**Background**
Small film and survey crews need a camera-lifting multirotor drone that one person can carry to a site, set up and fly. Their cameras hang in gimbals that clamp onto two parallel round rails. They often work from cramped take-off spots, and the camera costs more than the aircraft, so one failed rotor must not bring it down.

**Goals**
- Lift 1.5 kg of camera and gimbal.
- Hover for at least 8 minutes with that payload, and land with a fifth of the charge left.
- After the loss of any one rotor or its drive, still land under control with full payload.
- Let the camera pan all round: in flight, nothing but the gimbal may hang more than 25 mm below the rails' centre line.
- Be ready to film within 8 s of a radio command, and ready to land again as quickly.
- Go from packed to ready by hand, without tools or loose parts, the propellers excepted.

**Constraints**
- Gimbal mount: two 12 mm round rails on 155 mm centres. The gimbal reaches 350 mm below their centre line and must clear the ground.
- In flight, everything fits within a circle of 1.4 m.
- Packed, with camera and propellers off, it fits a car boot space of 750 x 500 x 650 mm.
- Mass with batteries, without camera: at most 7 kg.
- It survives landings at 3 g with full payload, and stands safely with its power off.
- It flies outdoors in dry weather, from grass and dusty ground.
- About 200 are made a year. It is a middle-priced product: cost matters, but not ahead of the camera's safety.

The designer's answer:

**Eight rotors on four arms**

I start with mass. My budget is 3.8 kg for the aircraft and 1.6 kg for batteries, 5.4 kg together. A sum over the pieces in the materials I end up with comes nearer 6.1 kg, so I size everything for that: 7.6 kg with the camera, or 75 N. A 3 g landing then puts 112 N on each of two skids.

Four single rotors would be simplest, but losing one drops the camera. Eight rotors in a flat ring survive a loss. Inside the 1.4 m circle, with 20 mm between tips, they could be 373 mm across and would need about a quarter less ideal hover power than what I choose. They also need eight booms, eight hinges and eight locks. I take four arms with two rotors each, turning opposite ways, and pay in power.

The motors sit 400 mm from the centre and the propellers are 394 mm across (15.5 x 5.3 inch), so neighbouring discs clear each other by 172 mm. Ideal hover power through four discs of 0.49 m² in all is 75^1.5 / √(2 x 1.225 x 0.49), about 590 W. At a little over half overall efficiency that means 1.1 kW, or 50 A at 22.2 V. Two six-cell packs of 5 Ah, used to 80 %, last 0.8 x 10 / 50 h = 9.6 minutes.

The motors are bought 4114 outrunners of 350 rpm a volt, which give 0.027 N m an ampere. Hover needs about 0.22 N m, or 8 A, against 15 A steady. Full throttle takes about 20 A against a limit of 22 A, too close to count on until it is measured; if it runs over, the throttle must be capped. I estimate 180 N of total thrust on full packs and 146 N at 22.2 V, still to be tested. With one rotor dead at 22.2 V, its partner gives 18 N, the opposite arm is throttled to match, and the other two arms carry 19 N each out of 36 N.

**Plate, tube and block**

Two octagonal decks, 244 mm across flats and 40 mm apart, clamp six short stubs: four for arms, two for legs. Decks, trays, booms and rails are phenolic laminate. It is affordable, insulates, and lets the satellite and radio signals through. It is also far less stiff than carbon fibre, which I keep for the struts and skids: they take the landings and lie below the aerials. The boom is an octagon of 22 x 35 mm with a 1.5 mm wall. At full thrust, 45 N acts 222 mm beyond the knuckle's spigot: 10 N m over 1,220 mm³ is 8 MPa, and the motor rises about 1 mm. Phenolic tube stands about 110 MPa, so strength is ample even if the lock's holes treble the stress; vibration must be tested.

The stubs are extruded aluminium, because the eight speed controllers lie on them and need the heat path. At 200 aircraft a year no casting die or press tool pays for itself in the metal pieces. Plates are routed, with rounded window corners for the cutter. Tubes are sawn, and most are drilled in jigs. Forks, knuckles, clamps and tees are milled from 6061 blocks, and pins, posts and bushes are turned. Only the rubber grommets and tube caps need moulds, which are simple pressing tools; the octagonal tubes need an extrusion die for the stubs and a mandrel for the booms.

**A hinge that thrust closes**

The arms must fold. Swinging them level would run them into the leg stubs or into each other. Folding them up would make the packed drone about 760 mm high, against 650. So they fold straight down, on a 4 mm pin 136 mm from the centre and 15 mm below the arm's axis.

That direction also suits the load. Thrust presses the boom against the fork's roof: 45 x 264 / 27 gives 440 N at the roof's edge and about 395 N on the pin, or 16 MPa in double shear. The lock only has to resist the arm's weight. That is 1.2 N m at rest and 3.6 N m at 3 g, which is 225 N at the lock, 16 mm from the pin. An M5 thumb screw at 0.4 N m clamps with 0.4 / (0.18 x 0.005), about 450 N. It is captive in the fork, and a spring holds it clear when it is undone.

Two acetal shoes, pushed apart by a 150 N spring, hold the unlocked arm at any angle. At a friction coefficient of 0.2 they give about 1.35 N m against 1.2. That margin is thin and needs testing.

**Legs that hold with the power off**

Fixed legs long enough for the gimbal would stand in the picture. Each leg is therefore 424 mm long, splayed 22 degrees, and swings up by 70 degrees until it is about level. A geared motor on the pivot would have to hold the landing through its teeth: 112 N x 0.159 m = 17.8 N m. I put an M5 lead screw 18 mm above the pivot instead. Its nut carries two pegs that work forked levers on the leg.

With the leg down the levers lean 25 degrees, so the landing pushes the screw with 17.8 x cos²25° / 0.018 = 0.81 kN. If one skid takes the whole landing, that doubles to 1.6 kN. The thread's slope is 0.8 / (π x 4.5) = 0.057, under an oiled friction of about 0.12, so it cannot be driven backwards, and the thrust ball bearing behind it is rated at 4.9 kN. The doubled load bends the nut's pegs with 3.4 N m, or 275 MPa. Brass would yield, so nut and pegs are one piece of aluminium bronze, which yields at about 345 MPa. It would also bring a 5 mm leg pin to 800 MPa; the 6 mm pin sees 460, and must be ordered quenched and tempered, to yield at about 900. To raise the leg, a 0.18 kg mass at no more than 0.26 m needs 0.46 N m. The gear motor's 0.025 N m becomes about 57 N at the nut, and 0.9 N m at the leg after peg friction. The 26.4 mm stroke takes 33 turns, which is 5 s at 400 rpm; I count on 13 degrees a second, or 5.4 s. Hard rubber buffers stop the pegs, and the driver cuts off on rising current.

The strut is 18 mm carbon-fibre tube with a 1.5 mm wall. Where it leaves the knuckle it bends with 15.9 N m, or 54 MPa, roughly half of what phenolic tube stands. The same landing on one skid alone makes 107 MPa, which would use all of it. On the skids' ends alone, each 12 mm skid bends beside its tee with 112 N x 0.181 m = 20 N m, or 230 MPa, about twice what phenolic stands. Carbon tube with most of its fibres lengthwise stands about 500 MPa, and adds only 9 g a leg.

**Leads and the order of work**

Each pack has its own 100 A fuse, so either can carry a hover alone. Four boards feed the arms, each through a 60 A fuse, and every speed controller has a 30 A fuse of its own. The boards are modelled bare, so the fuses aren't drawn yet. Six motor leads run inside each arm, through the fork and knuckle. They lie in waves with about 65 mm of slack. The fold takes 22 mm, and the rest lets the motor pair be drawn out of the boom's end with its plugs.

Assembly starts on the lower deck: hangers, boards, lower clamp halves, then stubs with their forks and controllers. The upper deck closes the sandwich with 24 through bolts. Retracts, arms and legs follow as finished groups, then rails, avionics and packs, and the propellers last. The gear motor comes off on its own plate without opening the retract.

**Against the brief**

The model doesn't yet have two changes that this list calls for before release: in it, each arm's two controllers still share a feed board, and the skids' wall is 1 mm.

- Payload, 1.5 kg: met on estimated thrust, about twice the weight at 22.2 V; to be tested.
- Hover, 8 minutes: 9.6 calculated; to be tested.
- Loss of one rotor or drive: missed. There is enough thrust on paper, and control is to be tested, but one arm's two controllers share a feed board, so a fault in that board loses the whole arm. That would bring the drone down, so before release each controller must get its own fused pair of leads straight from the power board. Still to be worked out are the places of eight fuses and eight pairs of pads on that board, and a way for four more pairs between the inner clamps, past the motor leads.
- Clear view: met. The lowest points are the lower propeller nuts, 12 mm below the rails' centre line, where 25 is allowed.
- Ready to film or to land: met, in 5.4 s of the 8 by calculation.
- Opening by hand: met; the locks are captive. The eight propeller nuts need a 17 mm spanner.
- Gimbal room: met. The rails' centre line stands 409 mm above the ground, and the gimbal reaches down 350.
- Flight circle: met at 1.24 m of 1.4, over the raised skids' ends.
- Packed size: met at 664 x 421 x about 560 mm in 750 x 500 x 650, legs down.
- Mass: met at 5.4 kg by budget and about 6.1 kg by the sum of pieces, against 7; to be weighed.
- 3 g landing: met on paper with both skids landing flat and on one skid alone; to be tested. On both skids' ends alone the skids hold on paper, but the tilt on the leg pins is still to be worked out. One end of one skid taking it all would put about 460 MPa on that skid, too close to its 500. That stays open: before release the skids need a 2 mm wall, which brings it to about 300 MPa.
- Standing without power: met by the self-locking screw, on slopes below about 15 degrees.
- Dry weather: not shown yet; flight in wind and the speed controllers' heat on a hot day are to be tested. Grass and dust: to be tested. Motors and screws are unsealed, so grit means cleaning and oiling.
- Cost: not costed; pieces and assembly must be priced for 200 a year before release.

Two more limits remain. The lower blades pass about 14 mm from the rails' front caps at nearly the same height, so the rails cannot grow forward. And the foam reaches only 128 mm fore and aft of each leg, so the drone tips at a slope of about 15 degrees.

design.py (build123d, millimetres) builds the pieces and their assembly, and ends with product, the parts list, where each made piece names the folder of its shop programs. Its other words: bodies: what moves as one, the first standing still; joins: how the copies of a body hold; joints: a tree, each at 0 in the pose drawn; stops: copies that meet at the end of a range; loops: pins that close a linkage; couples: gears, screws, belts and cables; springs: their two ends; cables: drawn only; order: each copy with the way it comes from, and how far; show: about six seconds of the product at work; bends: pressed aside as the other moves; carries: the load of its use; yearly: how many are made in a year; spec: the ratings, loads, sizes and flows of such a product; drives: what moves each axis; tools: tool points with their payload; balances: it walks, flies, swims or balances. Part 1 of 3:

FILE: design.py
"""Coaxial eight-rotor camera lifter with folding arms and retracting legs. The front is -y."""

import math

from build123d import *


# ---------------------------------------------------------------- layout
MOTOR_R = 400  # centre to rotor axis
ARM_ANGLES = (225, 315, 135, 45)  # front left, front right, rear left, rear right
SIDE_ANGLES = (180, 0)  # left leg, right leg
UPPER_BLADES = (156, 27, 44, 138)
LOWER_BLADES = (154, 29, 44, 137)
ANTICLOCKWISE = (True, False, False, True)  # upper rotors seen from above; each lower one turns the other way

# ---------------------------------------------------------------- fasteners
M2_CLEAR, M3_CLEAR, M4_CLEAR, M5_CLEAR = 2.2, 3.2, 4.3, 5.5
SUNK_HEAD, SINK = {2: 4.48, 3: 6.72}, {2: 4.6, 3: 6.8}  # ISO 10642 heads and their countersinks
PITCH = {2: 0.4, 3: 0.5, 4: 0.7, 5: 0.8, 6: 1.0}
LEAD_IN, EDGE_BREAK = 0.4, 0.3  # chamfers at bores and spigots; on small seats and turned ends

# ---------------------------------------------------------------- centre frame
PLATE = 2.5
DECK_R = 122  # centre to each flat of the octagon
DECK_GAP = 40
DECK_Z = DECK_GAP / 2 + PLATE  # outer faces of the decks
CLAMP_R = (68, 111)  # boom clamps between the decks
CLAMP_W, CLAMP_T, CLAMP_SPLIT, CLAMP_BOLTS = 34, 8, 0.4, 28
CLAMP_EASE = 0.2  # a side at the upright walls: the stub seats on the slants
STUB_PIN, STUB_PIN_CLEAR = (3, 10), 3.5  # ISO 8752 spring pin; it keeps each stub from creeping out of its clamps
POST_D, POST_THREAD = 7, 7
DECK_POSTS = [(0, -113), (0, 113)]
WEDGE_R, WEDGE_ANGLE = (33, 57), 21  # ring of windows in the upper deck; an XT90 passes through each
NOSE_WINDOW = [(16, 103), (38, 103), (38, 82), (48, 73), (44, 68), (16, 90)]
NOSE_SLOT = (8, 48, 79)  # width, length, distance from the centre
SPARE_HOLES = [(17, 57), (16, 80)]
LOWER_WINDOWS = [(19, -55, 23), (25, -88, 32), (19, 55, 23)]  # x, y, diameter
LOWER_SLOT, LOWER_HOLES = (8, 28, -56), [(6, -100), (63, -96)]  # width, length and y of the slot behind the front post; spare holes
SHELF_POST, SHELF_SPAN, SHELF_D, SHELF_ARM = 44, 60, 52, 10
TRAY_X, TRAY_W, TRAY_L, TRAY_T = 98, 70, 156, 3
TRAY_POST, TRAY_POSTS = 15, (20, 114)
TRAY_Z = DECK_Z + TRAY_POST  # underside
TRAY_WINDOW = (28, 24, (-32, 0, 32))  # under the battery
TRAY_NOTCH = (11, 20, 3)  # depth, width, corner; the battery leads pass here
BATTERY, BATTERY_EDGE, WRAP_T = (50, 150, 44), 4, 1
PAD_T, PAD_HOLE = 1.5, 8  # grip pad, open over the tray's screws
STRAP_W, STRAP_T, STRAP_Y = 24, 1.5, (-13, 40)
PLUG, PLUG_X, PLUG_Y, PLUG_Z = (10, 21, 30), 32, 13.5, 8.5  # mated XT90 pair, beside its battery
CONTACT_D, CONTACT_Y = 4.5, 5.5  # XT90 bullets
RAIL_SPAN, RAIL_Z = 155, -50  # gimbal standard: 12 mm tubes on 155 mm centres
RAIL_FRONT, RAIL_L = -208, 320  # rear end
HANGER_Y, HANGER_D, HANGER_T, HANGER_NECK, HANGER_BORE = 55, 18, 8, 7, 14.5
GROMMET_D, GROMMET_L = 16.5, 12  # over the flanges
EDGING_WALL, EDGING_LIP = 0.7, 1.5

# ---------------------------------------------------------------- avionics and boards
CONTROLLER, DAMPER_T = (30, 46, 23), 3
PUCK_D, PUCK_H = 50, 10
RECEIVER, RECEIVER_AT = (15, 26, 9), (51, -6.5)
AERIAL, AERIAL_D = (31, 12, 85), 1.2  # ahead of the receiver, above the deck, across
REGULATOR, REGULATOR_AT = (28, 38, 9), (0, 80)
VOLTS, MOTOR_AMPS = 22.2, 20  # six cells; each rotor motor at full throttle on full packs
BOARD_T, SPACER_H = 1.6, 3
BOARD_Z = -DECK_GAP / 2 + SPACER_H  # underside of every board
POWER_BOARD_R = 43
POWER_HOLES = [(0, 36), (36, 0), (0, -36), (-36, 0)]
PACK_PAD_X, PACK_PAD_Y = 6.5, {1: 19, -1: -13}  # plus, minus
FEED_PADS, AUX_PADS = (35, 5), (37, 3)  # radius and half spacing; plus lies anticlockwise of minus
WIRE_HOLES = {6: 4.8, 4: 3.75}  # plated holes, by the wire's section in square millimetres
BATTERY_WAYS, AUX_WAYS = (157.5, 22.5), (112.5, 67.5)  # left, right pack; retract driver, regulator
BAY_ANGLE = 22.5  # a motor board lies midway between each arm and the leg stub
BAY_R = 100
MOTOR_BOARD = [(-23, 13), (0, 20), (19, 22), (26, 12)]  # half outline, outward
MOTOR_BOARD_HOLES = [(-18.5, 0), (13, -17), (13, 17)]
MOTOR_BOARD_IN = (-14, 8)  # plus at +y, minus at -y
MOTOR_BOARD_OUT, XT30_PITCH = (19, 6.5), 5  # an XT30 socket at +y and at -y, in reach from the open side of the bay
ESC, ESC_R = (33, 21, 7), sum(CLAMP_R) / 2  # each lies flat on an aluminium stub, which takes its heat to clamps and fittings
TIE_W, TIE_T, TIE_HEAD = 2.5, 1, (4.7, 3.6, 5)  # cable tie round stub and speed controller
DRIVER_BOARD, DRIVER_Y, DRIVER_HOLES = (62, 38), 88, (54, 30)
PLUG_PITCH, SERVO_PITCH = 2.5, 2.54  # JST XH; three-pin servo header
DRIVER_PLUGS = {"supply": (0, -14), "left": (-16, -14), "right": (16, -14), "signal": (-14, 15)}  # the supply plug has three ways and fits no motor socket

# ---------------------------------------------------------------- arms
BOOM_W, BOOM_H, BOOM_CORNER, BOOM_EDGE = 22, 35, 5, 2.5  # octagonal tube
BOOM_WALL = 1.5
SLIP = 0.05  # a side, in a tube's bore, which its mandrel sizes, and in slit sockets
BOND = 0.2  # a side, where epoxy takes up the scatter of a tube's section
FITTING_W, FITTING_H, FITTING_CORNER = 28, 40, 7
STUB_IN, FORK_R, BOOM_IN, BOOM_OUT = 62, 126, 146, 370  # stations along the arm
FORK_L, FORK_WALL, FORK_GAP, FORK_PLAY = 37, 4, 23.2, 0.4
FORK_SPIGOT, FORK_SCREW = 20, 6.5
FORK_LIP = 6  # the back wall goes on below the channel, as the stop for the folded arm
WAY_FLOOR, FORK_WAY, KNUCKLE_WAY = -8, (13, 17.5, 4.2), (13, 11, 4.2)  # for the motor leads: width, height, corner
SLEEVE_WALL, SLEEVE_LIP = 0.6, 0.5  # sleeving keeps the motor leads off the metal
STUB_SLEEVE_LIP = 2  # past the stub's sawn end
FOLD_R, FOLD_Z, FOLD_PIN, FOLD_RANGE = 136, -15, 4, 90
KNUCKLE_HEEL = FOLD_R - FORK_R - FORK_WALL  # below the pin; folded, it lies flat on the back wall's lip
KNUCKLE_RAMP = 3  # degrees, from the ear to the heel; the ear is round about the pin and swings clear of the back wall
KNUCKLE_EAR, KNUCKLE_TOP, KNUCKLE_SPIGOT = 5.7, 16.8, 32
KNUCKLE_BAY = 3  # stays open behind the knuckle, wider than a motor lead, so that none is nipped
KNUCKLE_R = FORK_R + FORK_WALL + KNUCKLE_BAY
KNUCKLE_POCKET = (15.5, 27, 5.2, 19)  # lightens the spigot: width, height, corner, depth
FOLD_BUSH = (6, 9.5, 8, 0.5)  # outside, length, flange, flange thickness
BUSH_FIT = 0.04  # pressed in, a bush's bore closes by as much
SHOE_AT, SHOE_BORE, SHOE_D, SHOE_L = (1.7, 7.6), 7.5, 7.4, 4.6  # two shoes in the knuckle rub on the fork and hold the arm at any angle
SHOE_SPRING = (1.4, 7, 6, 18)  # wire, outside, coils, free length
SHOE_SPRING_L = FORK_GAP - 2 * SHOE_L
LOCK_R, LOCK_THREAD, LOCK_GRIP = 152, 5, 6  # a captive M5 screw draws knuckle and boom up against the fork's roof
FORK_ROOF, FORK_EAVE, LOCK_WEB = 8, 9, 1.5  # the open lock's thread lies in the roof, under the web
LOCK_WAIST, LOCK_WAIST_HOLE, LOCK_LIFT = 3.95, 4.2, 8
LOCK_TIP = LOCK_WEB + LOCK_LIFT + LOCK_GRIP  # below the roof's top
LOCK_SPRING, KNOB_RECESS = (0.4, 6, 4, 12.5), (6.4, 3.3)  # it holds the open lock up, clear of the boom
KNOB_BORE, KNOB_PIN, KNOB_PIN_Z = (4, 6.7), (1.5, 14), 4.7  # ISO 8752 spring pin
THUMB_D, THUMB_HEAD, THUMB_NECK_D, THUMB_STUD = 15, 7.5, 8, 9
BOOM_SCREW_NECK, BOOM_THREAD = 10, 4
FORK_TOP = BOOM_H / 2 + FORK_ROOF
CAP_SLEEVE, CAP_WALL, CAP_SCREW = 14, 2, 7
MOUNT_Z, MOUNT_T, MOUNT_WEB = 10.5, 6, 4  # motor face above the arm's axis; plate at root and under the motor
MOUNT_SCREW_Z = MOUNT_Z - MOUNT_T / 2
MOUNT_D, MOUNT_ROOT_W, MOUNT_NOSE, MOUNT_TANG, MOUNT_TANG_W = 36, 26, 17, 14, 18.8
MOUNT_ROOT_L, MOUNT_EYE = 7, 3  # the thick root, and the eye across it
LINK_W, LINK_T, LINK_THREAD = 11, 3.5, 5.5
BULLET, BULLET_R, BULLET_PITCH = (5.2, 22), 332, 6.5  # sleeved 3.5 mm plugs of the motor leads, just inside the boom's end
LOOP_R, LOOP_STEP, LOOP_CRESTS, LOOP_RISE = 199, 22, 6, 12  # the leads lie in waves in the boom, 65 longer than their way

# ---------------------------------------------------------------- rotors
MOTOR_D, MOTOR_BASE_D, MOTOR_BASE_H = 47, 36, 4.5
MOTOR_PCD, MOTOR_RELIEF, MOTOR_LEADS = 25, 9, 14  # four M3 on a 25 mm circle
LEAD_WAY = (9, 10, 2.5)  # in the motor plate
MOTOR_CAN, MOTOR_TOP, MOTOR_SEAT = (7.5, 28.5), 31.5, 35.5  # heights above the mounting face
STATOR_D, STATOR_Z, COIL_Z, SLOTS, POLES = 41, (10.5, 24.5), (8, 26.5), 24, 22
MOTOR_BEARING, MOTOR_BEARING_Z, MOTOR_TUBE_D = (5, 11, 5), (0.5, 20), 14
STUD_D, STUD_L = 6, 11.5
HUB_D, HUB_T, HUB_BORE = 19, 4.5, 6.1
DRIVE_PIN, DRIVE_PIN_HOLE, DRIVE_PINS = (3, 3.5), 3.15, [(-6, 0), (6, 0)]  # 12 mm propeller pattern; they keep the drag off the nut
DOME_D, DOME_H, DOME_THREAD, DOME_CORE = 19, 11.5, 8.5, 10  # thread and core hole
DOME_FLATS = 17  # hexagon for a spanner or socket, 2.5 N m
DOME_MARK = (18, 0.7, 0.8)  # groove that marks a left-hand thread: diameter, height, width
BLADE_LAND = 0.9  # thickness of both edges
BLADE = [  # 15.5 x 5.3 inch: radius, chord, leading edge ahead of the blade's axis, pitch angle, thickness, rise
    (2, 16, 8, 0, 3.4, -0.6), (12, 17, 8.5, 7, 3.6, -0.6), (24, 22, 11, 18, 3.6, 0), (40, 31, 16, 24, 3.3, 0.5),
    (60, 36, 16, 20, 3.0, 0.5), (80, 37, 15, 15, 2.8, 0.6), (100, 36, 14, 12, 2.6, 0.8), (120, 33, 13, 10, 2.4, 1.0),
    (140, 29, 11.5, 8.5, 2.2, 1.2), (160, 25, 10, 7.5, 2.0, 1.5), (177, 20, 8, 7, 1.7, 1.8), (190, 14, 5, 6.5, 1.4, 2.2),
    (197, 6, 0.5, 6, 1.1, 2.5)]

# ---------------------------------------------------------------- legs; the retract's sizes count from the leg pivot
PIVOT_X, PIVOT_Z, SPLAY, LEG_L, LEG_RANGE = 156, -49, 22, 424, 70
LEG_STUB_OUT, RETRACT_CLAMPS = 176, (-25, 16)
RETRACT_TOP, RETRACT_BOTTOM = -DECK_GAP / 2 - PIVOT_Z, 8
SCREW_Z, SCREW_D, LEVER_DOWN = 18, 5, 25  # lead screw above the pivot; lever's lean with the leg down
NUT_DOWN = SCREW_Z * math.tan(math.radians(LEVER_DOWN))
NUT_UP = SCREW_Z * math.tan(math.radians(LEVER_DOWN - LEG_RANGE))
NUT_D, NUT_W, PEG_D, PEG_SPAN, PEG_SLOT = 10, 10, 5, 33, 5.1
GEAR_FACE, HOUSING_STEP, HOUSING_WINDOW, RETRACT_END = -39, -33, -25.5, 21.5
HOUSING_FACE, HOUSING_END = GEAR_FACE + PLATE, NUT_DOWN + PEG_D / 2
WINDOW_W, DECK_RELIEF, LEG_RELIEF = 23, 2.8, 4.5
GEAR_PLATE_SCREWS, GEAR_PLATE_EAR = 26, 6.6  # the gear motor comes off with its plate, whose ears pass under the deck nuts
BUFFER_D, BUFFER_SQUEEZE = 5, 0.8  # hard rubber cord at both ends of each peg guide; the drive's 57 N squeeze a pair so far
BUFFER_L, BUFFER_ROOM = (CLAMP_W - WINDOW_W) / 2, BUFFER_D - BUFFER_SQUEEZE
BUFFER_X = [NUT_UP - PEG_D / 2 - BUFFER_ROOM + BUFFER_D / 2, HOUSING_END + BUFFER_ROOM - BUFFER_D / 2]  # leg up, leg down
THRUST_BEARING, TAIL_BEARING, TAIL_X = (8, 16, 5), (3, 8, 3.5), 16.5  # thrust ball bearings F8-16M and F3-8M
SCREW_BUSH = (8, 10, 6)  # ISO 3547 wrapped bush behind the thrust bearing
JOURNAL_PLAY, SEAT_PLAY, END_PLAY = 0.02, 0.1, 0.2  # nothing is pressed on or round a bearing
JOURNAL_L, TAIL_L, COLLAR, DRIVE_SLOT = 9.5, 5, (12, 1.5), (2.55, 6.5)
SCREW_TAIL = TAIL_X - HOUSING_WINDOW - END_PLAY  # from the collar's face to the tail's shoulder
HOUSING_SCREWS, BLOCK_SCREW = [(-28.5, 12), (-17, 25), (5, 25)], (14.3, 12)
CHEEK_THREAD, CLAMP_THREAD = 6.5, 6  # depths of the M3 holes
CHEEK = [(-33, 33), (21, 33), (21, 11), (16, -2), (6, -10), (-6, -10), (-33, 8)]
CHEEK_HOLES, CHEEK_SLITS = [(-25, 29), (16, 29), (-10, 5), (9, 3)], [(-12, 26), (-6, 26), (0, 26)]
CHEEK_PORTS, CHEEK_PORT_D = [(-18, 20), (11, 22), (-5, 15), (1, 9.5), (8, 9.5)], 2.5  # for oiling the screw and pegs
LEG_PIN, LEG_BUSH = 6, (8, 8, 11, 5.9)  # outside, length, flange, flange thickness
SOCKET_W, SOCKET_CORNER, SOCKET_SLIT = 22, 7.5, 1
KNUCKLE_L, STRUT_TOP, KNUCKLE_BOLT = 44, 14, 33  # down the leg from the pivot
LEVER_L, LEVER_W, LEVER_GAP, LEVER_ROOT = 27, 12.5, 10.4, 11.5
STRUT_D, TUBE_D = 18, 12
STRUT_WALL, TUBE_WALL = 1.5, 1
SOCKET_D = STRUT_D + 2 * SLIP  # the pinch bolt closes the play
TEE_H, TEE_L, TEE_BOSS, TEE_FLOOR, TEE_BOLT = 32, 34, 17, 9, 23
STRUT_L = LEG_L - STRUT_TOP - TEE_FLOOR
KNUCKLE_SLIT, TEE_SLIT = 2 * (KNUCKLE_L - KNUCKLE_BOLT), 2 * (TEE_H - TEE_BOLT)  # each bolt crosses the middle of its slit
SKID_L, TUBE_CAP_D, TUBE_CAP_L = 396, 15, 8
FOAM_D, FOAM_L, FOAM_Y, FOAM_GROOVES, FOAM_GROOVE = 34, 110, 18, 6, (3, 1.5)
RUBBER_GRIP, FOAM_GRIP = 0.4, 1  # soft bores are this much under their tube

# ---------------------------------------------------------------- 16 mm gear motor
GEAR_D, GEAR_BOX, GEAR_CAN = 16, 14, (15.5, 12, 27)  # gearbox; the motor's can across, over its flats and long
GEAR_BACK, GEAR_TAGS = 44, 4  # length behind the front with the solder tags; their distance from the axis
GEAR_SHAFT, GEAR_FLAT, GEAR_BOSS = (3, 10), 2.5, (5, 1)  # D shaft and the boss round it
GEAR_APART, GEAR_THREAD = 11, 3  # two M2 threads in the front

ARM_Z = FOAM_D / 2 + LEG_L * math.cos(math.radians(SPLAY)) - PIVOT_Z  # arm plane above the floor
ABOVE = (Align.CENTER, Align.CENTER, Align.MIN)
BELOW = (Align.CENTER, Align.CENTER, Align.MAX)


# ================================================================ shared sketches and features
def octagon(w, h, corner, edge):
    with BuildSketch() as outline:
        Rectangle(w, h)
        chamfer(outline.vertices(), corner)
        fillet(outline.vertices(), edge)
    return outline.sketch


def boom_outline(grow=0.0):
    """The boom's outside, grown or shrunk all round."""
    return octagon(BOOM_W + 2 * grow, BOOM_H + 2 * grow, BOOM_CORNER + grow * (2 - math.sqrt(2)), BOOM_EDGE + grow)


def way_z(way):
    return WAY_FLOOR + way[1] / 2


def wire_way(way):
    with BuildSketch() as section:
        with Locations((0, way_z(way))):
            RectangleRounded(*way)
    return section.sketch


def across(x):
    """The plane square to an arm at x."""
    return Plane.YZ.offset(x)


def bore(at, way, d, depth, lead=0.0):
    """A flat-bottomed hole from a face, with a lead-in chamfer."""
    with Locations(Plane(at, z_dir=way)):
        Cylinder(d / 2, depth, align=ABOVE, mode=Mode.SUBTRACT)
        if lead:
            Cone(d / 2 + lead, d / 2, lead, align=ABOVE, mode=Mode.SUBTRACT)


def tapped(at, way, d, depth):
    """A blind thread, drilled three pitches deeper."""
    bore(at, way, d, depth)
    bore(at, way, d - PITCH[d], depth + 3 * PITCH[d])


def polar(angle, x, y=0.0):
    turned = Vector(x, y).rotate(Axis.Z, angle)
    return turned.X, turned.Y


def both(points):
    """The points and their mirror images across the centre line."""
    return [(side * x, y) for x, y in points for side in (-1, 1)]


def turned(profile):
    """A piece revolved about z from (radius, z) corners."""
    with BuildPart() as piece:
        with BuildSketch(Plane.XZ):
            Polygon(*profile, align=None)
        revolve(axis=Axis.Z)
    return piece.part


def ring(outside, inside, length):
    with BuildPart() as piece:
        with BuildSketch():
            Circle(outside / 2)
            Circle(inside / 2, mode=Mode.SUBTRACT)
        extrude(amount=length)
    return piece.part


# ================================================================ centre frame
BAY_SIDES = (1, -1, -1, 1)  # the side of each bay on which its arm lies
BAY_ANGLES = [a - side * BAY_ANGLE for a, side in zip(ARM_ANGLES, BAY_SIDES)]
DECK_BOLTS = [polar(a, r, side * CLAMP_BOLTS / 2) for a in ARM_ANGLES + SIDE_ANGLES for r in CLAMP_R for side in (-1, 1)]
SHELF_HOLES = both([(SHELF_SPAN / 2, -SHELF_SPAN / 2), (SHELF_SPAN / 2, SHELF_SPAN / 2)])
TRAY_HOLES = both([(TRAY_POSTS[0] / 2, -TRAY_POSTS[1] / 2), (TRAY_POSTS[0] / 2, TRAY_POSTS[1] / 2)])
TRAY_FEET = [(side * TRAY_X + x, y) for side in (-1, 1) for x, y in TRAY_HOLES]
HANGERS = [(side * RAIL_SPAN / 2, y) for side in (-1, 1) for y in (-HANGER_Y, HANGER_Y)]
DRIVER_MOUNTS = both([(DRIVER_HOLES[0] / 2, -DRIVER_HOLES[1] / 2), (DRIVER_HOLES[0] / 2, DRIVER_HOLES[1] / 2)])
BOARD_FEET = POWER_HOLES + [polar(a, BAY_R + x, y) for a in BAY_ANGLES for x, y in MOTOR_BOARD_HOLES] + [(x, DRIVER_Y + y) for x, y in DRIVER_MOUNTS]


def deck_outline():
    with BuildSketch() as outline:
        RegularPolygon(DECK_R, 8, major_radius=False, rotation=22.5)
        fillet(outline.vertices(), 6)
        with Locations(*DECK_BOLTS, *DECK_POSTS):
            Circle(M3_CLEAR / 2, mode=Mode.SUBTRACT)
    return outline.sketch


def wedge_window(grow=0.0):
    with BuildSketch() as wedge:
        Polygon(*(polar(side * WEDGE_ANGLE / 2, r) for r, side in zip(WEDGE_R + WEDGE_R[::-1], (-1, -1, 1, 1))), align=None)
        fillet(wedge.vertices(), 2)
        if grow:
            offset(amount=grow)
    return wedge.sketch


def round_window(grow=0.0):
    with BuildSketch() as window:
        Circle(LOWER_WINDOWS[2][2] / 2 + grow)
    return window.sketch


def tray_notch(grow=0.0):
    depth, width, corner = TRAY_NOTCH
    with BuildSketch() as notch:
        with Locations((TRAY_W / 2, PLUG_Y)):
            RectangleRounded(2 * (depth + grow), width + 2 * grow, corner + grow)
    return notch.sketch


def make_upper_deck():
    with BuildSketch() as windows:
        Polygon(*NOSE_WINDOW[::-1], align=None)
        fillet(windows.vertices(), 2)
        with Locations(*SPARE_HOLES):
            Circle(M3_CLEAR / 2)
        mirror(about=Plane.YZ)
        with Locations((0, NOSE_SLOT[2])):
            RectangleRounded(*NOSE_SLOT[:2], 2)
    with BuildPart() as deck:
        with BuildSketch():
            add(deck_outline())
            with PolarLocations(0, 8, BAY_ANGLE):
                add(wedge_window(), mode=Mode.SUBTRACT)
            with PolarLocations(0, 2):
                add(windows.sketch, mode=Mode.SUBTRACT)
            with Locations(*SHELF_HOLES, *TRAY_FEET):
                Circle(M3_CLEAR / 2, mode=Mode.SUBTRACT)
        extrude(amount=PLATE)
    return deck.part


def make_lower_deck():
    with BuildPart() as deck:
        with BuildSketch():
            add(deck_outline())
            for x, y, d in LOWER_WINDOWS:
                with Locations(*both([(x, y)])):
                    Circle(d / 2, mode=Mode.SUBTRACT)
            with Locations((0, LOWER_SLOT[2])):
                RectangleRounded(*LOWER_SLOT[:2], 2, mode=Mode.SUBTRACT)
            with Locations(*HANGERS, *BOARD_FEET, *both(LOWER_HOLES)):
                Circle(M3_CLEAR / 2, mode=Mode.SUBTRACT)
        extrude(amount=PLATE)
    return deck.part


def make_battery_tray():
    with BuildPart() as tray:
        with BuildSketch() as outline:
            Rectangle(TRAY_W, TRAY_L)
            with Locations(*both([(TRAY_W / 2, PLUG_Y)])):
                Rectangle(2 * TRAY_NOTCH[0], TRAY_NOTCH[1], mode=Mode.SUBTRACT)
            fillet(outline.vertices(), TRAY_NOTCH[2])
            with Locations(*both([((BATTERY[0] + STRAP_T) / 2, y) for y in STRAP_Y])):
                RectangleRounded(3.4, STRAP_W + 3, 1.6, mode=Mode.SUBTRACT)
            with Locations(*[(0, y) for y in TRAY_WINDOW[2]]):
                RectangleRounded(*TRAY_WINDOW[:2], 5, mode=Mode.SUBTRACT)
        extrude(amount=TRAY_T)
        with Locations(*[(x, y, TRAY_T) for x, y in TRAY_HOLES]):
            CounterSinkHole(M3_CLEAR / 2, SINK[3] / 2, counter_sink_angle=90)  # no head stands up under the battery
    return tray.part


def make_shelf():
    with BuildPart() as shelf:
        with BuildSketch() as outline:
            Circle(SHELF_D / 2)
            for angle in (45, 135):
                SlotCenterToCenter(SHELF_SPAN * math.sqrt(2), SHELF_ARM, rotation=angle)
            fillet([v for v in outline.vertices() if abs(Vector(v).length - SHELF_D / 2) < 0.1 and abs(v.Y) > 1], 6)
            with Locations(*SHELF_HOLES):
                Circle(M3_CLEAR / 2, mode=Mode.SUBTRACT)
        extrude(amount=PLATE)
    return shelf.part


def post(length):
    with BuildPart() as piece:
        Cylinder(POST_D / 2, length, align=ABOVE)
        chamfer(piece.edges().filter_by(GeomType.CIRCLE), EDGE_BREAK)
        depth = POST_THREAD if length > 3 * POST_THREAD else length / 2
        tapped((0, 0, 0), (0, 0, 1), 3, depth)
        tapped((0, 0, length), (0, 0, -1), 3, depth)
    return piece.part


def make_deck_post():
    return post(DECK_GAP)


def make_shelf_post():
    return post(SHELF_POST)


def make_tray_post():
    return post(TRAY_POST)


def make_boom_clamp():
    """Half a clamp. The pair stays CLAMP_SPLIT apart, so that its bolts squeeze the boom."""
    with BuildPart() as clamp:
        with BuildSketch(across(-CLAMP_T / 2)) as outline:
            with Locations((0, CLAMP_SPLIT / 2)):
                Rectangle(CLAMP_W, (DECK_GAP - CLAMP_SPLIT) / 2, align=(Align.CENTER, Align.MIN))
            add(octagon(BOOM_W + 2 * CLAMP_EASE, BOOM_H, BOOM_CORNER + CLAMP_EASE, BOOM_EDGE), mode=Mode.SUBTRACT)
            chamfer(outline.vertices().group_by(Axis.Y)[0], LEAD_IN)
        extrude(amount=CLAMP_T)
        with Locations((0, -CLAMP_BOLTS / 2, 0), (0, CLAMP_BOLTS / 2, 0)):
            Hole(M3_CLEAR / 2)
        Hole(STUB_PIN[0] / 2)
    return clamp.part


def make_rail_hanger():
    drop = -DECK_Z - RAIL_Z
    with BuildPart() as hanger:
        with BuildSketch(Plane.XZ.offset(-HANGER_T / 2)) as outline:
            Circle(HANGER_D / 2)
            Rectangle(HANGER_NECK, drop, align=(Align.CENTER, Align.MIN))
            fillet([v for v in outline.vertices() if 1 < v.Y < HANGER_D / 2], 3.5)
        extrude(amount=HANGER_T)
        bore((0, HANGER_T / 2, 0), (0, -1, 0), HANGER_BORE, HANGER_T, LEAD_IN)
        tapped((0, 0, drop), (0, 0, -1), 3, POST_THREAD)
    return hanger.part


def make_rail_grommet():
    """Squeezed between rail and hanger, with a flange on each side of the hanger."""
    inside, seat, flange = (TUBE_D - RUBBER_GRIP) / 2, (HANGER_BORE + RUBBER_GRIP) / 2, GROMMET_D / 2
    half = [(seat, HANGER_T / 2), (flange, HANGER_T / 2), (flange - LEAD_IN, GROMMET_L / 2), (inside + LEAD_IN, GROMMET_L / 2), (inside, GROMMET_L / 2 - LEAD_IN)]
    return turned(half + [(r, -z) for r, z in half[::-1]])


def make_rail():
    return ring(TUBE_D, TUBE_D - 2 * TUBE_WALL, RAIL_L)


def make_tube_cap():
    """The tube's end lies at z = 0, the dome above it."""
    inside = (TUBE_D - RUBBER_GRIP) / 2
    with BuildPart() as cap:
        with BuildSketch(Plane.XZ):
            with BuildLine():
                Polyline((TUBE_CAP_D / 2, 0), (TUBE_CAP_D / 2 - 0.3, -TUBE_CAP_L), (inside + LEAD_IN, -TUBE_CAP_L), (inside, LEAD_IN - TUBE_CAP_L), (inside, 0), (inside - 0.9, 0))
                RadiusArc((inside - 0.9, 0), (0, inside - 0.9), 0.9 - inside)
                Line((0, inside - 0.9), (0, TUBE_CAP_D / 2))
                RadiusArc((0, TUBE_CAP_D / 2), (TUBE_CAP_D / 2, 0), TUBE_CAP_D / 2)
            make_face()
        revolve(axis=Axis.Z)
    return cap.part


def make_grip_pad():
    with BuildPart() as pad:
        with BuildSketch():
            RectangleRounded(BATTERY[0] - 6, BATTERY[1] - 10, 3)
            with Locations(*TRAY_HOLES):
                Circle(PAD_HOLE / 2, mode=Mode.SUBTRACT)
        extrude(amount=PAD_T)
    return pad.part


def make_damping_pad():
    with BuildPart() as pad:
        with BuildSketch():
            RectangleRounded(CONTROLLER[0] - 2, CONTROLLER[1] - 2, 2)
        extrude(amount=DAMPER_T)
    return pad.part


# ================================================================ boards
PACK_PADS = both([(PACK_PAD_X, y) for y in PACK_PAD_Y.values()])


def bare_board(outline, holes, plated=()):
    with BuildPart() as board:
        with BuildSketch():
            add(outline)
            with Locations(*holes):
                Circle(M3_CLEAR / 2, mode=Mode.SUBTRACT)
            for d, places in plated:
                with Locations(*places):
                    Circle(d / 2, mode=Mode.SUBTRACT)
        extrude(amount=BOARD_T)
    return board.part


def make_power_board():
    with BuildSketch() as outline:
        RegularPolygon(POWER_BOARD_R, 8, major_radius=False, rotation=22.5)
    feeds = [polar(a, FEED_PADS[0], side * FEED_PADS[1]) for a in BAY_ANGLES for side in (-1, 1)]
    return bare_board(outline.sketch, POWER_HOLES, [(WIRE_HOLES[6], PACK_PADS), (WIRE_HOLES[4], feeds)])


def outlet(side, pole):
    """A pin of a motor board's socket; plus lies toward the board's edge."""
    return MOTOR_BOARD_OUT[0], side * (MOTOR_BOARD_OUT[1] + pole * XT30_PITCH / 2)


def make_motor_board():
    with BuildSketch() as outline:
        Polygon(*[(x, -y) for x, y in MOTOR_BOARD], *MOTOR_BOARD[::-1], align=None)
    feed = [(MOTOR_BOARD_IN[0], side * MOTOR_BOARD_IN[1]) for side in (-1, 1)]
    return bare_board(outline.sketch, MOTOR_BOARD_HOLES, [(WIRE_HOLES[4], feed)])


def make_retract_board():
    with BuildSketch() as outline:
        RectangleRounded(*DRIVER_BOARD, 2)
    return bare_board(outline.sketch, DRIVER_MOUNTS)


# ================================================================ arms; x runs outward
LEG_STUB_HOLES = [(CLAMP_R[0] - STUB_IN, -1, STUB_PIN_CLEAR)]
ARM_STUB_HOLES = LEG_STUB_HOLES + [(FORK_R - STUB_IN - FORK_SCREW, side, M3_CLEAR) for side in (-1, 1)]
BOOM_HOLES = [(LOCK_R - BOOM_IN, 1, M5_CLEAR), (LOCK_R - BOOM_IN, -1, M4_CLEAR)]
BOOM_SIDE_HOLES = [(BOOM_OUT - BOOM_IN - CAP_SCREW, side * MOUNT_SCREW_Z) for side in (-1, 1)]


def boom(length, holes=(), side_holes=()):
    """A length of octagonal tube, with holes through roof or floor (x, 1 or -1, diameter) and through both sides (x, z)."""
    with BuildPart() as tube:
        with BuildSketch(across(0)):
            add(boom_outline())
            add(boom_outline(-BOOM_WALL), mode=Mode.SUBTRACT)
        extrude(amount=length)
        for x, side, d in holes:
            bore((x, 0, side * BOOM_H / 2), (0, 0, -side), d, BOOM_H / 2)
        for x, z in side_holes:
            bore((x, -BOOM_W / 2, z), (0, 1, 0), M3_CLEAR, BOOM_W)
    return tube.part


def make_arm_stub():
    return boom(FORK_R - STUB_IN, ARM_STUB_HOLES)


def make_leg_stub():
    return boom(LEG_STUB_OUT - STUB_IN, LEG_STUB_HOLES)


def make_boom():
    return boom(BOOM_OUT - BOOM_IN, BOOM_HOLES, BOOM_SIDE_HOLES)


def make_fold_fork():
    """Spigot in the stub, back wall, and a channel that opens downward. Thrust presses the boom against its roof."""
    with BuildSketch() as channel:
        Rectangle(FORK_GAP, 2 * FITTING_H, align=(Align.CENTER, Align.MAX))
        chamfer(channel.vertices().group_by(Axis.Y)[-1], BOOM_CORNER + (FORK_GAP - BOOM_W) / 2 - FORK_PLAY * math.sqrt(2))
        fillet(channel.vertices().filter_by_position(Axis.Y, -FITTING_H, 1), 4.2)
        with Locations((0, -(BOOM_H + FITTING_H) / 2)):
            Rectangle(2 * FITTING_W, FITTING_H, align=(Align.CENTER, Align.MAX))
    with BuildPart() as fork:
        with BuildSketch(across(0)) as outline:
            with Locations((0, FORK_TOP)):
                Rectangle(FITTING_W, FORK_TOP + FITTING_H / 2 + FORK_LIP, align=(Align.CENTER, Align.MAX))
            chamfer(outline.vertices().group_by(Axis.Y)[0], FORK_LIP - 0.5)
            chamfer(outline.vertices().group_by(Axis.Y)[-1], FORK_EAVE)
            fillet(outline.vertices(), 1)
        extrude(amount=FORK_L)
        with BuildSketch(across(0)):
            add(boom_outline(-BOOM_WALL - BOND))
        extrude(amount=-FORK_SPIGOT)
        chamfer(fork.edges().group_by(Axis.X)[0], LEAD_IN)
        with BuildSketch(across(FORK_WALL)):
            with Locations((0, BOOM_H / 2)):
                add(channel.sketch)
        extrude(amount=FORK_L, mode=Mode.SUBTRACT)
        extrude(across(-FORK_SPIGOT) * wire_way(FORK_WAY), FORK_SPIGOT + FORK_WALL, mode=Mode.SUBTRACT)
        bore((FOLD_R - FORK_R, -FITTING_W / 2, FOLD_Z), (0, 1, 0), FOLD_PIN, FITTING_W)
        bore((LOCK_R - FORK_R, 0, BOOM_H / 2), (0, 0, 1), M5_CLEAR, FORK_ROOF - LOCK_WEB)
        bore((LOCK_R - FORK_R, 0, FORK_TOP), (0, 0, -1), LOCK_WAIST_HOLE, LOCK_WEB)
        bore((-FORK_SCREW, 0, BOOM_H / 2), (0, 0, -1), 3, BOOM_H)  # M3
    return fork.part


def make_arm_knuckle():
    """Origin on the arm's axis above the pin."""
    shoulder, heel, back = BOOM_IN - FOLD_R, FOLD_Z - KNUCKLE_HEEL, KNUCKLE_R - FOLD_R
    ear, end = (-KNUCKLE_EAR, FOLD_Z), shoulder + KNUCKLE_SPIGOT
    x, z = polar(-90 - KNUCKLE_RAMP, KNUCKLE_EAR)
    ramp = (x, FOLD_Z + z), (x + (KNUCKLE_HEEL + z) / math.tan(math.radians(KNUCKLE_RAMP)), heel)
    with BuildPart() as knuckle:
        with BuildSketch(Plane.XZ.offset(-BOOM_W / 2)) as outline:
            with BuildLine():
                RadiusArc(ear, ramp[0], -KNUCKLE_EAR)
                Polyline(*ramp, (shoulder, heel), (shoulder, KNUCKLE_TOP), (back, KNUCKLE_TOP), (back, WAY_FLOOR - 1), (-KNUCKLE_EAR, FOLD_Z + 2), ear)
            make_face()
            fillet(outline.vertices().filter_by_position(Axis.Y, FOLD_Z + 1, WAY_FLOOR), 4.2)
        extrude(amount=BOOM_W)
        chamfer(knuckle.edges().filter_by(Axis.X).group_by(Axis.Z)[-1], BOOM_CORNER)
        with BuildSketch(across(shoulder)):
            add(boom_outline(-BOOM_WALL - SLIP))
        extrude(amount=KNUCKLE_SPIGOT)
        chamfer(knuckle.edges().group_by(Axis.X)[-1], LEAD_IN)
        extrude(across(-KNUCKLE_EAR) * wire_way(KNUCKLE_WAY), KNUCKLE_EAR + end, mode=Mode.SUBTRACT)
        with BuildSketch(across(end)):
            RectangleRounded(*KNUCKLE_POCKET[:3])
        extrude(amount=-KNUCKLE_POCKET[3], mode=Mode.SUBTRACT)
        for side in (-1, 1):
            bore((0, side * BOOM_W / 2, FOLD_Z), (0, -side, 0), FOLD_BUSH[0], BOOM_W / 2, EDGE_BREAK)
            bore((SHOE_AT[0], side * BOOM_W / 2, SHOE_AT[1]), (0, -side, 0), SHOE_BORE, BOOM_W / 2, EDGE_BREAK)
        bore((LOCK_R - FOLD_R, 0, BOOM_H / 2), (0, 0, -1), LOCK_THREAD, BOOM_H / 2)  # M5
        bore((LOCK_R - FOLD_R, 0, -BOOM_H / 2), (0, 0, 1), BOOM_THREAD, BOOM_H / 2)  # M4
    return knuckle.part


def shoe_profile():
    """The spring bears on z = 0; the wide chamfer leads the shoe into the fork."""
    r, lead = SHOE_D / 2, 2 * LEAD_IN
    return [(0, 0), (r, 0), (r, SHOE_L - lead), (r - lead, SHOE_L), (0, SHOE_L)]


def make_friction_shoe():
    return turned(shoe_profile())


def coil(size, length):
    wire, outside = size[:2]
    return ring(outside, outside - 2 * wire, length)


def make_friction_spring():
    return coil(SHOE_SPRING, SHOE_SPRING_L)


def make_lock_spring():
    return coil(LOCK_SPRING, KNOB_RECESS[1])


def bush_profile(pin, outside, length, flange, thick):
    """The flange stands on z = 0."""
    r, shank = pin / 2 + 0.025, (outside + BUSH_FIT) / 2
    return [(r, thick), (r, -length), (shank - 0.3, -length), (shank, 0.5 - length), (shank, 0), (flange / 2, 0), (flange / 2, thick)]


def make_fold_bush():
    return turned(bush_profile(FOLD_PIN, *FOLD_BUSH))


def make_leg_bush():
    return turned(bush_profile(LEG_PIN, *LEG_BUSH))


CLIPS = {FOLD_PIN: (3.2, 7, 0.6), LEG_PIN: (5, 11, 0.7)}  # DIN 6799: groove, outside, thickness
PIN_HEAD, PIN_TIP, PIN_PLAY = 1.2, 1.3, 0.1


def pin_profile(d, grip):
    """The head bears on z = 0; the E-clip's groove lies beyond the grip."""
    r, groove, start = d / 2 - 0.015, CLIPS[d][0] / 2, -grip - PIN_PLAY
    end = start - CLIPS[d][2] - 0.05
    return [(0, PIN_HEAD), (0, end - PIN_TIP), (r - 0.3, end - PIN_TIP), (r, end - PIN_TIP + 0.3), (r, end), (groove, end), (groove, start), (r, start), (r, 0), (d / 2 + 1.5, 0), (d / 2 + 1.5, PIN_HEAD - 0.3), (d / 2 + 1.2, PIN_HEAD)]


def make_fold_pin():
    return turned(pin_profile(FOLD_PIN, FITTING_W))


def make_leg_pin():
    return turned(pin_profile(LEG_PIN, CLAMP_W + 2 * PLATE))


def thumb_head(z):
    """Knurled head with its underside at z."""
    top, r = z + THUMB_HEAD, THUMB_D / 2
    return [(r - 0.8, z), (r, z + 0.8), (r, top - 1.2), (r - 1.2, top), (0, top)]


def lock_stud_profile():
    """The fork's top lies at z = 0. The waist slides in the roof's web, which the thread cannot pass."""
    r, waist, shoulder, top = LOCK_THREAD / 2, LOCK_WAIST / 2, LOCK_GRIP - LOCK_TIP, KNOB_BORE[1]
    return [(0, -LOCK_TIP), (r - 0.6, -LOCK_TIP), (r, 0.6 - LOCK_TIP), (r, shoulder), (waist, shoulder), (waist, top - EDGE_BREAK), (waist - EDGE_BREAK, top), (0, top)]


def boom_screw_profile():
    """The neck bears on the boom at z = 0."""
    r, neck = BOOM_THREAD / 2, THUMB_NECK_D / 2
    return [(0, -THUMB_STUD), (r - 0.5, -THUMB_STUD), (r, 0.5 - THUMB_STUD), (r, -1.5), (r - 0.5, -1.5), (r - 0.5, 0), (neck, 0), (neck, BOOM_SCREW_NECK), *thumb_head(BOOM_SCREW_NECK)]


def make_lock_stud():
    with BuildPart() as stud:
        add(turned(lock_stud_profile()))
        bore((-THUMB_D / 2, 0, KNOB_PIN_Z), (1, 0, 0), KNOB_PIN[0], THUMB_D)
    return stud.part


def make_lock_knob():
    with BuildPart() as knob:
        add(turned([(0, 0), *thumb_head(0)]))
        bore((0, 0, 0), (0, 0, 1), *KNOB_RECESS)
        bore((0, 0, 0), (0, 0, 1), *KNOB_BORE)
        bore((-THUMB_D / 2, 0, KNOB_PIN_Z), (1, 0, 0), KNOB_PIN[0], THUMB_D)
    return knob.part


def make_boom_screw():
    return turned(boom_screw_profile())


def make_boom_cap():
    """The boom's end lies at x = 0. Both motor plates pass through the end wall."""
    with BuildPart() as cap:
        extrude(across(-CAP_SLEEVE) * octagon(FITTING_W, FITTING_H, FITTING_CORNER, 1), CAP_SLEEVE + CAP_WALL)
        extrude(across(-CAP_SLEEVE) * boom_outline(BOND), CAP_SLEEVE, mode=Mode.SUBTRACT)
        chamfer(cap.faces().sort_by(Axis.X)[0].inner_wires()[0].edges(), LEAD_IN)
        with BuildSketch(across(0)):
            RectangleRounded(BOOM_W + 2 * SLIP, 2 * (MOUNT_Z + SLIP), 1.6)
        extrude(amount=CAP_WALL, mode=Mode.SUBTRACT)
        for side in (-1, 1):
            bore((-CAP_SCREW, -FITTING_W / 2, side * MOUNT_SCREW_Z), (0, 1, 0), M3_CLEAR, FITTING_W)
    return cap.part


MOTOR_HOLES = [polar(45 + 90 * k, MOTOR_PCD / 2) for k in range(4)]


def make_motor_plate():
    """Origin at the middle of the motor's seat; the tang points toward the boom."""
    root = BOOM_OUT + CAP_WALL - MOTOR_R
    with BuildPart() as plate:
        with BuildSketch() as outline:
            Circle(MOUNT_D / 2)
            Rectangle(-root, MOUNT_ROOT_W, align=(Align.MAX, Align.CENTER))
            fillet([v for v in outline.vertices() if root + 1 < v.X < 0], 8)
            with Locations((root, 0)):
                Rectangle(MOUNT_TANG, MOUNT_TANG_W, align=(Align.MAX, Align.CENTER))
            chamfer(outline.vertices().group_by(Axis.X)[0], 0.8)
            with Locations((root - 0.6, -MOUNT_TANG_W / 2 - 1), (root - 0.6, MOUNT_TANG_W / 2 + 1)):
                Circle(1.7, mode=Mode.SUBTRACT)  # cutter relief, so that the shoulders seat
            with Locations((MOUNT_NOSE, 0)):
                Rectangle(MOUNT_D, MOUNT_D, align=(Align.MIN, Align.CENTER), mode=Mode.SUBTRACT)
            Circle(MOTOR_RELIEF / 2, mode=Mode.SUBTRACT)
            with Locations((-MOTOR_LEADS, 0)):
                RectangleRounded(*LEAD_WAY, mode=Mode.SUBTRACT)
            with Locations((0, -MOTOR_PCD / 2), (0, MOTOR_PCD / 2)):
                Circle(3.5, mode=Mode.SUBTRACT)
            with Locations(*MOTOR_HOLES):
                Circle(M3_CLEAR / 2, mode=Mode.SUBTRACT)
        extrude(amount=-MOUNT_T)
        with BuildSketch(Plane.XY.offset(-MOUNT_T)):
            with Locations((root + MOUNT_ROOT_L, 0)):
                Rectangle(2 * MOUNT_D, 2 * MOUNT_D, align=(Align.MIN, Align.CENTER))
            with Locations((MOUNT_NOSE, 0)):
                RectangleRounded(19, 9, 2, mode=Mode.SUBTRACT)  # boss for the link's screw
        extrude(amount=MOUNT_T - MOUNT_WEB, mode=Mode.SUBTRACT)
        tapped((MOUNT_NOSE, 0, -MOUNT_T / 2), (-1, 0, 0), 3, LINK_THREAD)
        bore((root + MOUNT_ROOT_L / 2, -MOUNT_D / 2, -MOUNT_T / 2), (0, 1, 0), MOUNT_EYE, MOUNT_D)
        bore((root - CAP_WALL - CAP_SCREW, -MOUNT_TANG_W / 2, -MOUNT_T / 2), (0, 1, 0), 3, MOUNT_TANG_W)  # M3
    return plate.part


def make_nose_link():
    with BuildPart() as link:
        with BuildSketch(across(0)):
            RectangleRounded(LINK_W, 2 * MOUNT_Z, 3)
            with Locations((0, -MOUNT_SCREW_Z), (0, MOUNT_SCREW_Z)):
                Circle(M3_CLEAR / 2, mode=Mode.SUBTRACT)
        extrude(amount=LINK_T)
    return link.part


# ================================================================ rotors
def blade_section(radius, chord, ahead, angle, thick, rise):
    """A cambered aerofoil across the blade, its leading edge toward +y."""
    slope, width = math.tan(math.radians(angle)), chord * math.cos(math.radians(angle))

    def skin(share, land):
        points = []
        for s, full in ((0, 0), (0.07, 0.55), (0.18, 0.88), (0.33, 1), (0.55, 0.83), (0.78, 0.46), (1, 0)):
            y = ahead - s * width
            points.append(Vector(radius, y, rise + slope * y + land + share * full * (thick - BLADE_LAND)))
        return points

    top, bottom = skin(0.8, BLADE_LAND / 2), skin(-0.2, -BLADE_LAND / 2)
    steps = [0, 0.07, 0.18, 0.33, 0.55, 0.78, 1]
    return Face(Wire([Edge.make_spline(top, parameters=steps), Edge.make_line(top[-1], bottom[-1]), Edge.make_spline(bottom, parameters=steps), Edge.make_line(bottom[0], top[0])]))


def propeller(anticlockwise):
    with BuildPart() as blade:
        loft([blade_section(*row) for row in BLADE])
        if not anticlockwise:
            mirror(about=Plane.XZ, mode=Mode.REPLACE)
    with BuildPart() as whole:
        Cylinder(HUB_D / 2, HUB_T)
        with PolarLocations(0, 2):
            add(blade.part)
        Hole(HUB_BORE / 2)
        with Locations(*DRIVE_PINS):
            Hole(DRIVE_PIN_HOLE / 2)
    return whole.part


def make_anticlockwise_propeller():
    return propeller(True)


def make_clockwise_propeller():
    return propeller(False)


def dome_nut(left_hand):
    with BuildPart() as nut:
        with BuildSketch(Plane.XZ):
            with BuildLine():
                Polyline((0, DOME_H), (0, 0), (DOME_D / 2, 0), (DOME_D / 2, DOME_H - DOME_D / 2))
                RadiusArc((DOME_D / 2, DOME_H - DOME_D / 2), (0, DOME_H), -DOME_D / 2)
            make_face()
            if left_hand:
                with Locations((DOME_MARK[0] / 2, DOME_MARK[1])):
                    Rectangle(DOME_D, DOME_MARK[2], align=(Align.MIN, Align.MIN), mode=Mode.SUBTRACT)
        revolve(axis=Axis.Z)
        with BuildSketch():
            RegularPolygon(DOME_FLATS / 2, 6, major_radius=False)
        extrude(amount=DOME_H + 1, mode=Mode.INTERSECT)
        bore((0, 0, 0), (0, 0, 1), STUD_D, DOME_THREAD)  # M6
        bore((0, 0, 0), (0, 0, 1), STUD_D - PITCH[STUD_D], DOME_CORE)
    return nut.part


def make_dome_nut():
    return dome_nut(False)


def make_left_hand_dome_nut():
    """For the rotors that turn clockwise as seen from their nuts, so that drag tightens every nut."""
    return dome_nut(True)


def make_motor_base():
    with BuildPart() as base:
        with BuildSketch():
            Circle(MOTOR_BASE_D / 2)
            with PolarLocations(MOTOR_LEADS - 1, 4):
                RectangleRounded(7, 9, 2, mode=Mode.SUBTRACT)  # air and leads
            with Locations(*MOTOR_HOLES):
                Circle(1.5, mode=Mode.SUBTRACT)
        extrude(amount=MOTOR_BASE_H)
        Cylinder(MOTOR_TUBE_D / 2, MOTOR_BEARING_Z[1] + MOTOR_BEARING[2], align=ABOVE)
        Hole(MOTOR_RELIEF / 2)
        bore((0, 0, 0), (0, 0, 1), MOTOR_BEARING[1], MOTOR_BEARING_Z[0] + MOTOR_BEARING[2])
        bore((0, 0, MOTOR_BEARING_Z[1]), (0, 0, 1), MOTOR_BEARING[1], MOTOR_BEARING[2])
    return base.part


def make_motor_stator():
    with BuildPart() as stator:
        with BuildSketch(Plane.XY.offset(STATOR_Z[0])):
            Circle(STATOR_D / 2)
        extrude(amount=STATOR_Z[1] - STATOR_Z[0])
        with BuildSketch(Plane.XY.offset(COIL_Z[0])):
            Circle(STATOR_D / 2 - 0.8)
            Circle(11, mode=Mode.SUBTRACT)
        extrude(amount=COIL_Z[1] - COIL_Z[0])
        with BuildSketch():
            Circle(MOTOR_TUBE_D / 2)
            with PolarLocations(STATOR_D / 2, SLOTS, 180 / SLOTS):
                Rectangle(10, 1.2)
        extrude(amount=MOTOR_TOP, mode=Mode.SUBTRACT)
    return stator.part

def make_motor_bell():
    r, (low, high), shaft = MOTOR_D / 2, MOTOR_CAN, MOTOR_BEARING[0] / 2 - 0.03
    with BuildPart() as bell:
        with BuildSketch(Plane.XZ):
            Polygon((0, -1), (3.5, -1), (3.5, 0.4), (shaft, 0.4), (shaft, 25.1), (3.5, 25.1), (3.5, high), (r - 6, high), (r - 1.3, high - 1.3), (r - 1.3, low), (r, low), (r, high), (r - 6, MOTOR_TOP),
                    (8, MOTOR_TOP), (8, MOTOR_SEAT), (STUD_D / 2, MOTOR_SEAT), (STUD_D / 2, MOTOR_SEAT + STUD_L - 0.6), (STUD_D / 2 - 0.6, MOTOR_SEAT + STUD_L), (0, MOTOR_SEAT + STUD_L), align=None)
            with Locations(*[(r, low + 4.5 + 4 * k) for k in range(4)]):
                Rectangle(0.7, 0.8, mode=Mode.SUBTRACT)  # grooves round the can
        revolve(axis=Axis.Z)
        with BuildSketch(Plane.XY.offset(STATOR_Z[0])):
            with PolarLocations(STATOR_D / 2 + 0.3, POLES):
                Rectangle(1.6, 4.6, align=(Align.MIN, Align.CENTER))  # magnets
        extrude(amount=STATOR_Z[1] - STATOR_Z[0])
        with BuildSketch(Plane.XY.offset(COIL_Z[1])):
            with PolarLocations(15.5, 6):
                RectangleRounded(8, 10, 3)  # cooling windows
        extrude(amount=MOTOR_TOP - COIL_Z[1], mode=Mode.SUBTRACT)
        with BuildSketch(Plane.XY.offset(MOTOR_SEAT)):
            with Locations(*DRIVE_PINS):
                Circle(DRIVE_PIN[0] / 2)
        extrude(amount=DRIVE_PIN[1])
    return bell.part


def make_motor_bearing():
    return ring(MOTOR_BEARING[1], MOTOR_BEARING[0], MOTOR_BEARING[2])


# ================================================================ retracts; origin at the leg pivot, x outward
def side_screw(x, z):
    """M3 from both sides, for the cheeks."""
    for side in (-1, 1):
        tapped((x, side * CLAMP_W / 2, z), (0, -side, 0), 3, CHEEK_THREAD)


def clamp_screws(x):
    for side in (-1, 1):
        tapped((x, side * CLAMP_BOLTS / 2, RETRACT_TOP), (0, 0, -1), 3, CLAMP_THREAD)


def make_retract_housing():
    """Carries the gear motor and the thrust bearing. Its two arms guide the pegs; the guides' ends hold the upper buffers."""
    bearing = THRUST_BEARING
    with BuildPart() as housing:
        with BuildSketch(Plane.XZ.offset(-CLAMP_W / 2)):
            Polygon((HOUSING_FACE, RETRACT_BOTTOM), (HOUSING_END, RETRACT_BOTTOM), (HOUSING_END, RETRACT_TOP), (HOUSING_STEP, RETRACT_TOP), (HOUSING_STEP, RETRACT_TOP - DECK_RELIEF), (HOUSING_FACE, RETRACT_TOP - DECK_RELIEF), align=None)
            with Locations((BUFFER_X[0] - BUFFER_D / 2, SCREW_Z)):
                SlotOverall(60, PEG_SLOT, align=(Align.MIN, Align.CENTER), mode=Mode.SUBTRACT)
        extrude(amount=CLAMP_W)
        with BuildSketch():
            with Locations((HOUSING_WINDOW, 0)):
                RectangleRounded(60, WINDOW_W, 3.2, align=(Align.MIN, Align.CENTER))
        extrude(amount=RETRACT_TOP, mode=Mode.SUBTRACT)
        bore((HOUSING_WINDOW, 0, SCREW_Z), (-1, 0, 0), bearing[1] + SEAT_PLAY, bearing[2], LEAD_IN)
        bore((HOUSING_WINDOW, 0, SCREW_Z), (-1, 0, 0), SCREW_BUSH[1], HOUSING_WINDOW - HOUSING_FACE)
        for side in (-1, 1):
            tapped((HOUSING_FACE, side * GEAR_PLATE_SCREWS / 2, SCREW_Z), (1, 0, 0), 3, CHEEK_THREAD)
        clamp_screws(RETRACT_CLAMPS[0])
        for x, z in HOUSING_SCREWS:
            side_screw(x, z)
    return housing.part


GEAR_SCREWS, GEAR_PLATE_HOLES = both([(GEAR_APART / 2, 0)]), both([(GEAR_PLATE_SCREWS / 2, 0)])


def make_gear_plate():
    """The gear motor seats on z = 0, the housing on the countersunk side."""
    with BuildPart() as plate:
        with BuildSketch() as outline:
            Circle(GEAR_D / 2)
            SlotOverall(CLAMP_W, GEAR_PLATE_EAR)
            fillet([v for v in outline.vertices() if abs(v.X) < GEAR_D / 2], 2)
            Circle(GEAR_BOSS[0] / 2 + 0.1, mode=Mode.SUBTRACT)
            with Locations(*GEAR_PLATE_HOLES):
                Circle(M3_CLEAR / 2, mode=Mode.SUBTRACT)
        extrude(amount=PLATE)
        with Locations(*[(x, y, PLATE) for x, y in GEAR_SCREWS]):
            CounterSinkHole(M2_CLEAR / 2, SINK[2] / 2, counter_sink_angle=90)
    return plate.part


def make_end_block():
    """Carries the screw's tail. Two notches in its inner face hold the lower buffers."""
    with BuildPart() as block:
        with BuildSketch(across(HOUSING_END)):
            with Locations((0, RETRACT_BOTTOM)):
                Rectangle(CLAMP_W, RETRACT_TOP - RETRACT_BOTTOM, align=(Align.CENTER, Align.MIN))
                RectangleRounded(WINDOW_W, 2 * LEG_RELIEF, 2.2, mode=Mode.SUBTRACT)  # clears the raised leg
        extrude(amount=RETRACT_END - HOUSING_END)
        with BuildSketch():
            with Locations((TAIL_X, 0)):
                Rectangle(20, WINDOW_W, align=(Align.MAX, Align.CENTER))  # clears the levers
        extrude(amount=RETRACT_TOP, mode=Mode.SUBTRACT)
        with Locations((HOUSING_END, 0, SCREW_Z)):
            Box(2 * BUFFER_ROOM, CLAMP_W, PEG_SLOT, mode=Mode.SUBTRACT)
        bore((TAIL_X, 0, SCREW_Z), (1, 0, 0), TAIL_BEARING[1] + SEAT_PLAY, TAIL_BEARING[2], EDGE_BREAK)
        bore((TAIL_X, 0, SCREW_Z), (1, 0, 0), M3_CLEAR, RETRACT_END - TAIL_X)
        clamp_screws(RETRACT_CLAMPS[1])
        bore((BLOCK_SCREW[0], -CLAMP_W / 2, BLOCK_SCREW[1]), (0, 1, 0), 3, CLAMP_W)  # M3
    return block.part


def make_retract_cheek():
    with BuildPart() as cheek:
        with BuildSketch() as outline:
            Polygon(*CHEEK[::-1], align=None)
            fillet(outline.vertices(), 3)
            Circle(LEG_PIN / 2, mode=Mode.SUBTRACT)
            with Locations(*HOUSING_SCREWS, BLOCK_SCREW, *CHEEK_HOLES):
                Circle(M3_CLEAR / 2, mode=Mode.SUBTRACT)
            with Locations(*CHEEK_PORTS):
                Circle(CHEEK_PORT_D / 2, mode=Mode.SUBTRACT)
            with Locations(*CHEEK_SLITS):
                SlotOverall(8, 2.6, rotation=90, mode=Mode.SUBTRACT)
        extrude(amount=PLATE)
    return cheek.part


def lead_screw_profile():
    """Along z from the collar's face: slotted journal, collar, relief, M5 thread, shoulder and tail journal."""
    r, tail = SCREW_D / 2, SCREW_TAIL
    journal, tip = (THRUST_BEARING[0] - JOURNAL_PLAY) / 2, (TAIL_BEARING[0] - JOURNAL_PLAY) / 2
    return [(0, -JOURNAL_L), (journal - EDGE_BREAK, -JOURNAL_L), (journal, EDGE_BREAK - JOURNAL_L), (journal, 0), (COLLAR[0] / 2, 0), (COLLAR[0] / 2, COLLAR[1]), (1.95, COLLAR[1]), (1.95, COLLAR[1] + 1.6), (r, COLLAR[1] + 1.6),
            (r, tail - 2.5), (1.95, tail - 1.95), (1.95, tail), (tip, tail), (tip, tail + TAIL_L - EDGE_BREAK), (tip - EDGE_BREAK, tail + TAIL_L), (0, tail + TAIL_L)]


def make_lead_screw():
    with BuildPart() as screw:
        add(turned(lead_screw_profile()))
        with Locations((0, -0.25, -JOURNAL_L)):
            Box(COLLAR[0], *DRIVE_SLOT, align=ABOVE, mode=Mode.SUBTRACT)  # takes the D shaft, 2.5 over its flat
    return screw.part


def make_cross_piece():
    peg, half = PEG_D / 2, PEG_SPAN / 2
    with BuildPart() as nut:
        with BuildSketch(Plane.XZ):
            Polygon((0, 0), (NUT_D / 2, 0), (NUT_D / 2, NUT_W / 2), (peg, NUT_W / 2), (peg, half - LEAD_IN), (peg - LEAD_IN, half), (0, half), align=None)
            mirror(about=Plane.XZ)
        revolve(axis=Axis.Z)
        bore((-NUT_D / 2, 0, 0), (1, 0, 0), SCREW_D, NUT_D)  # M5
    return nut.part
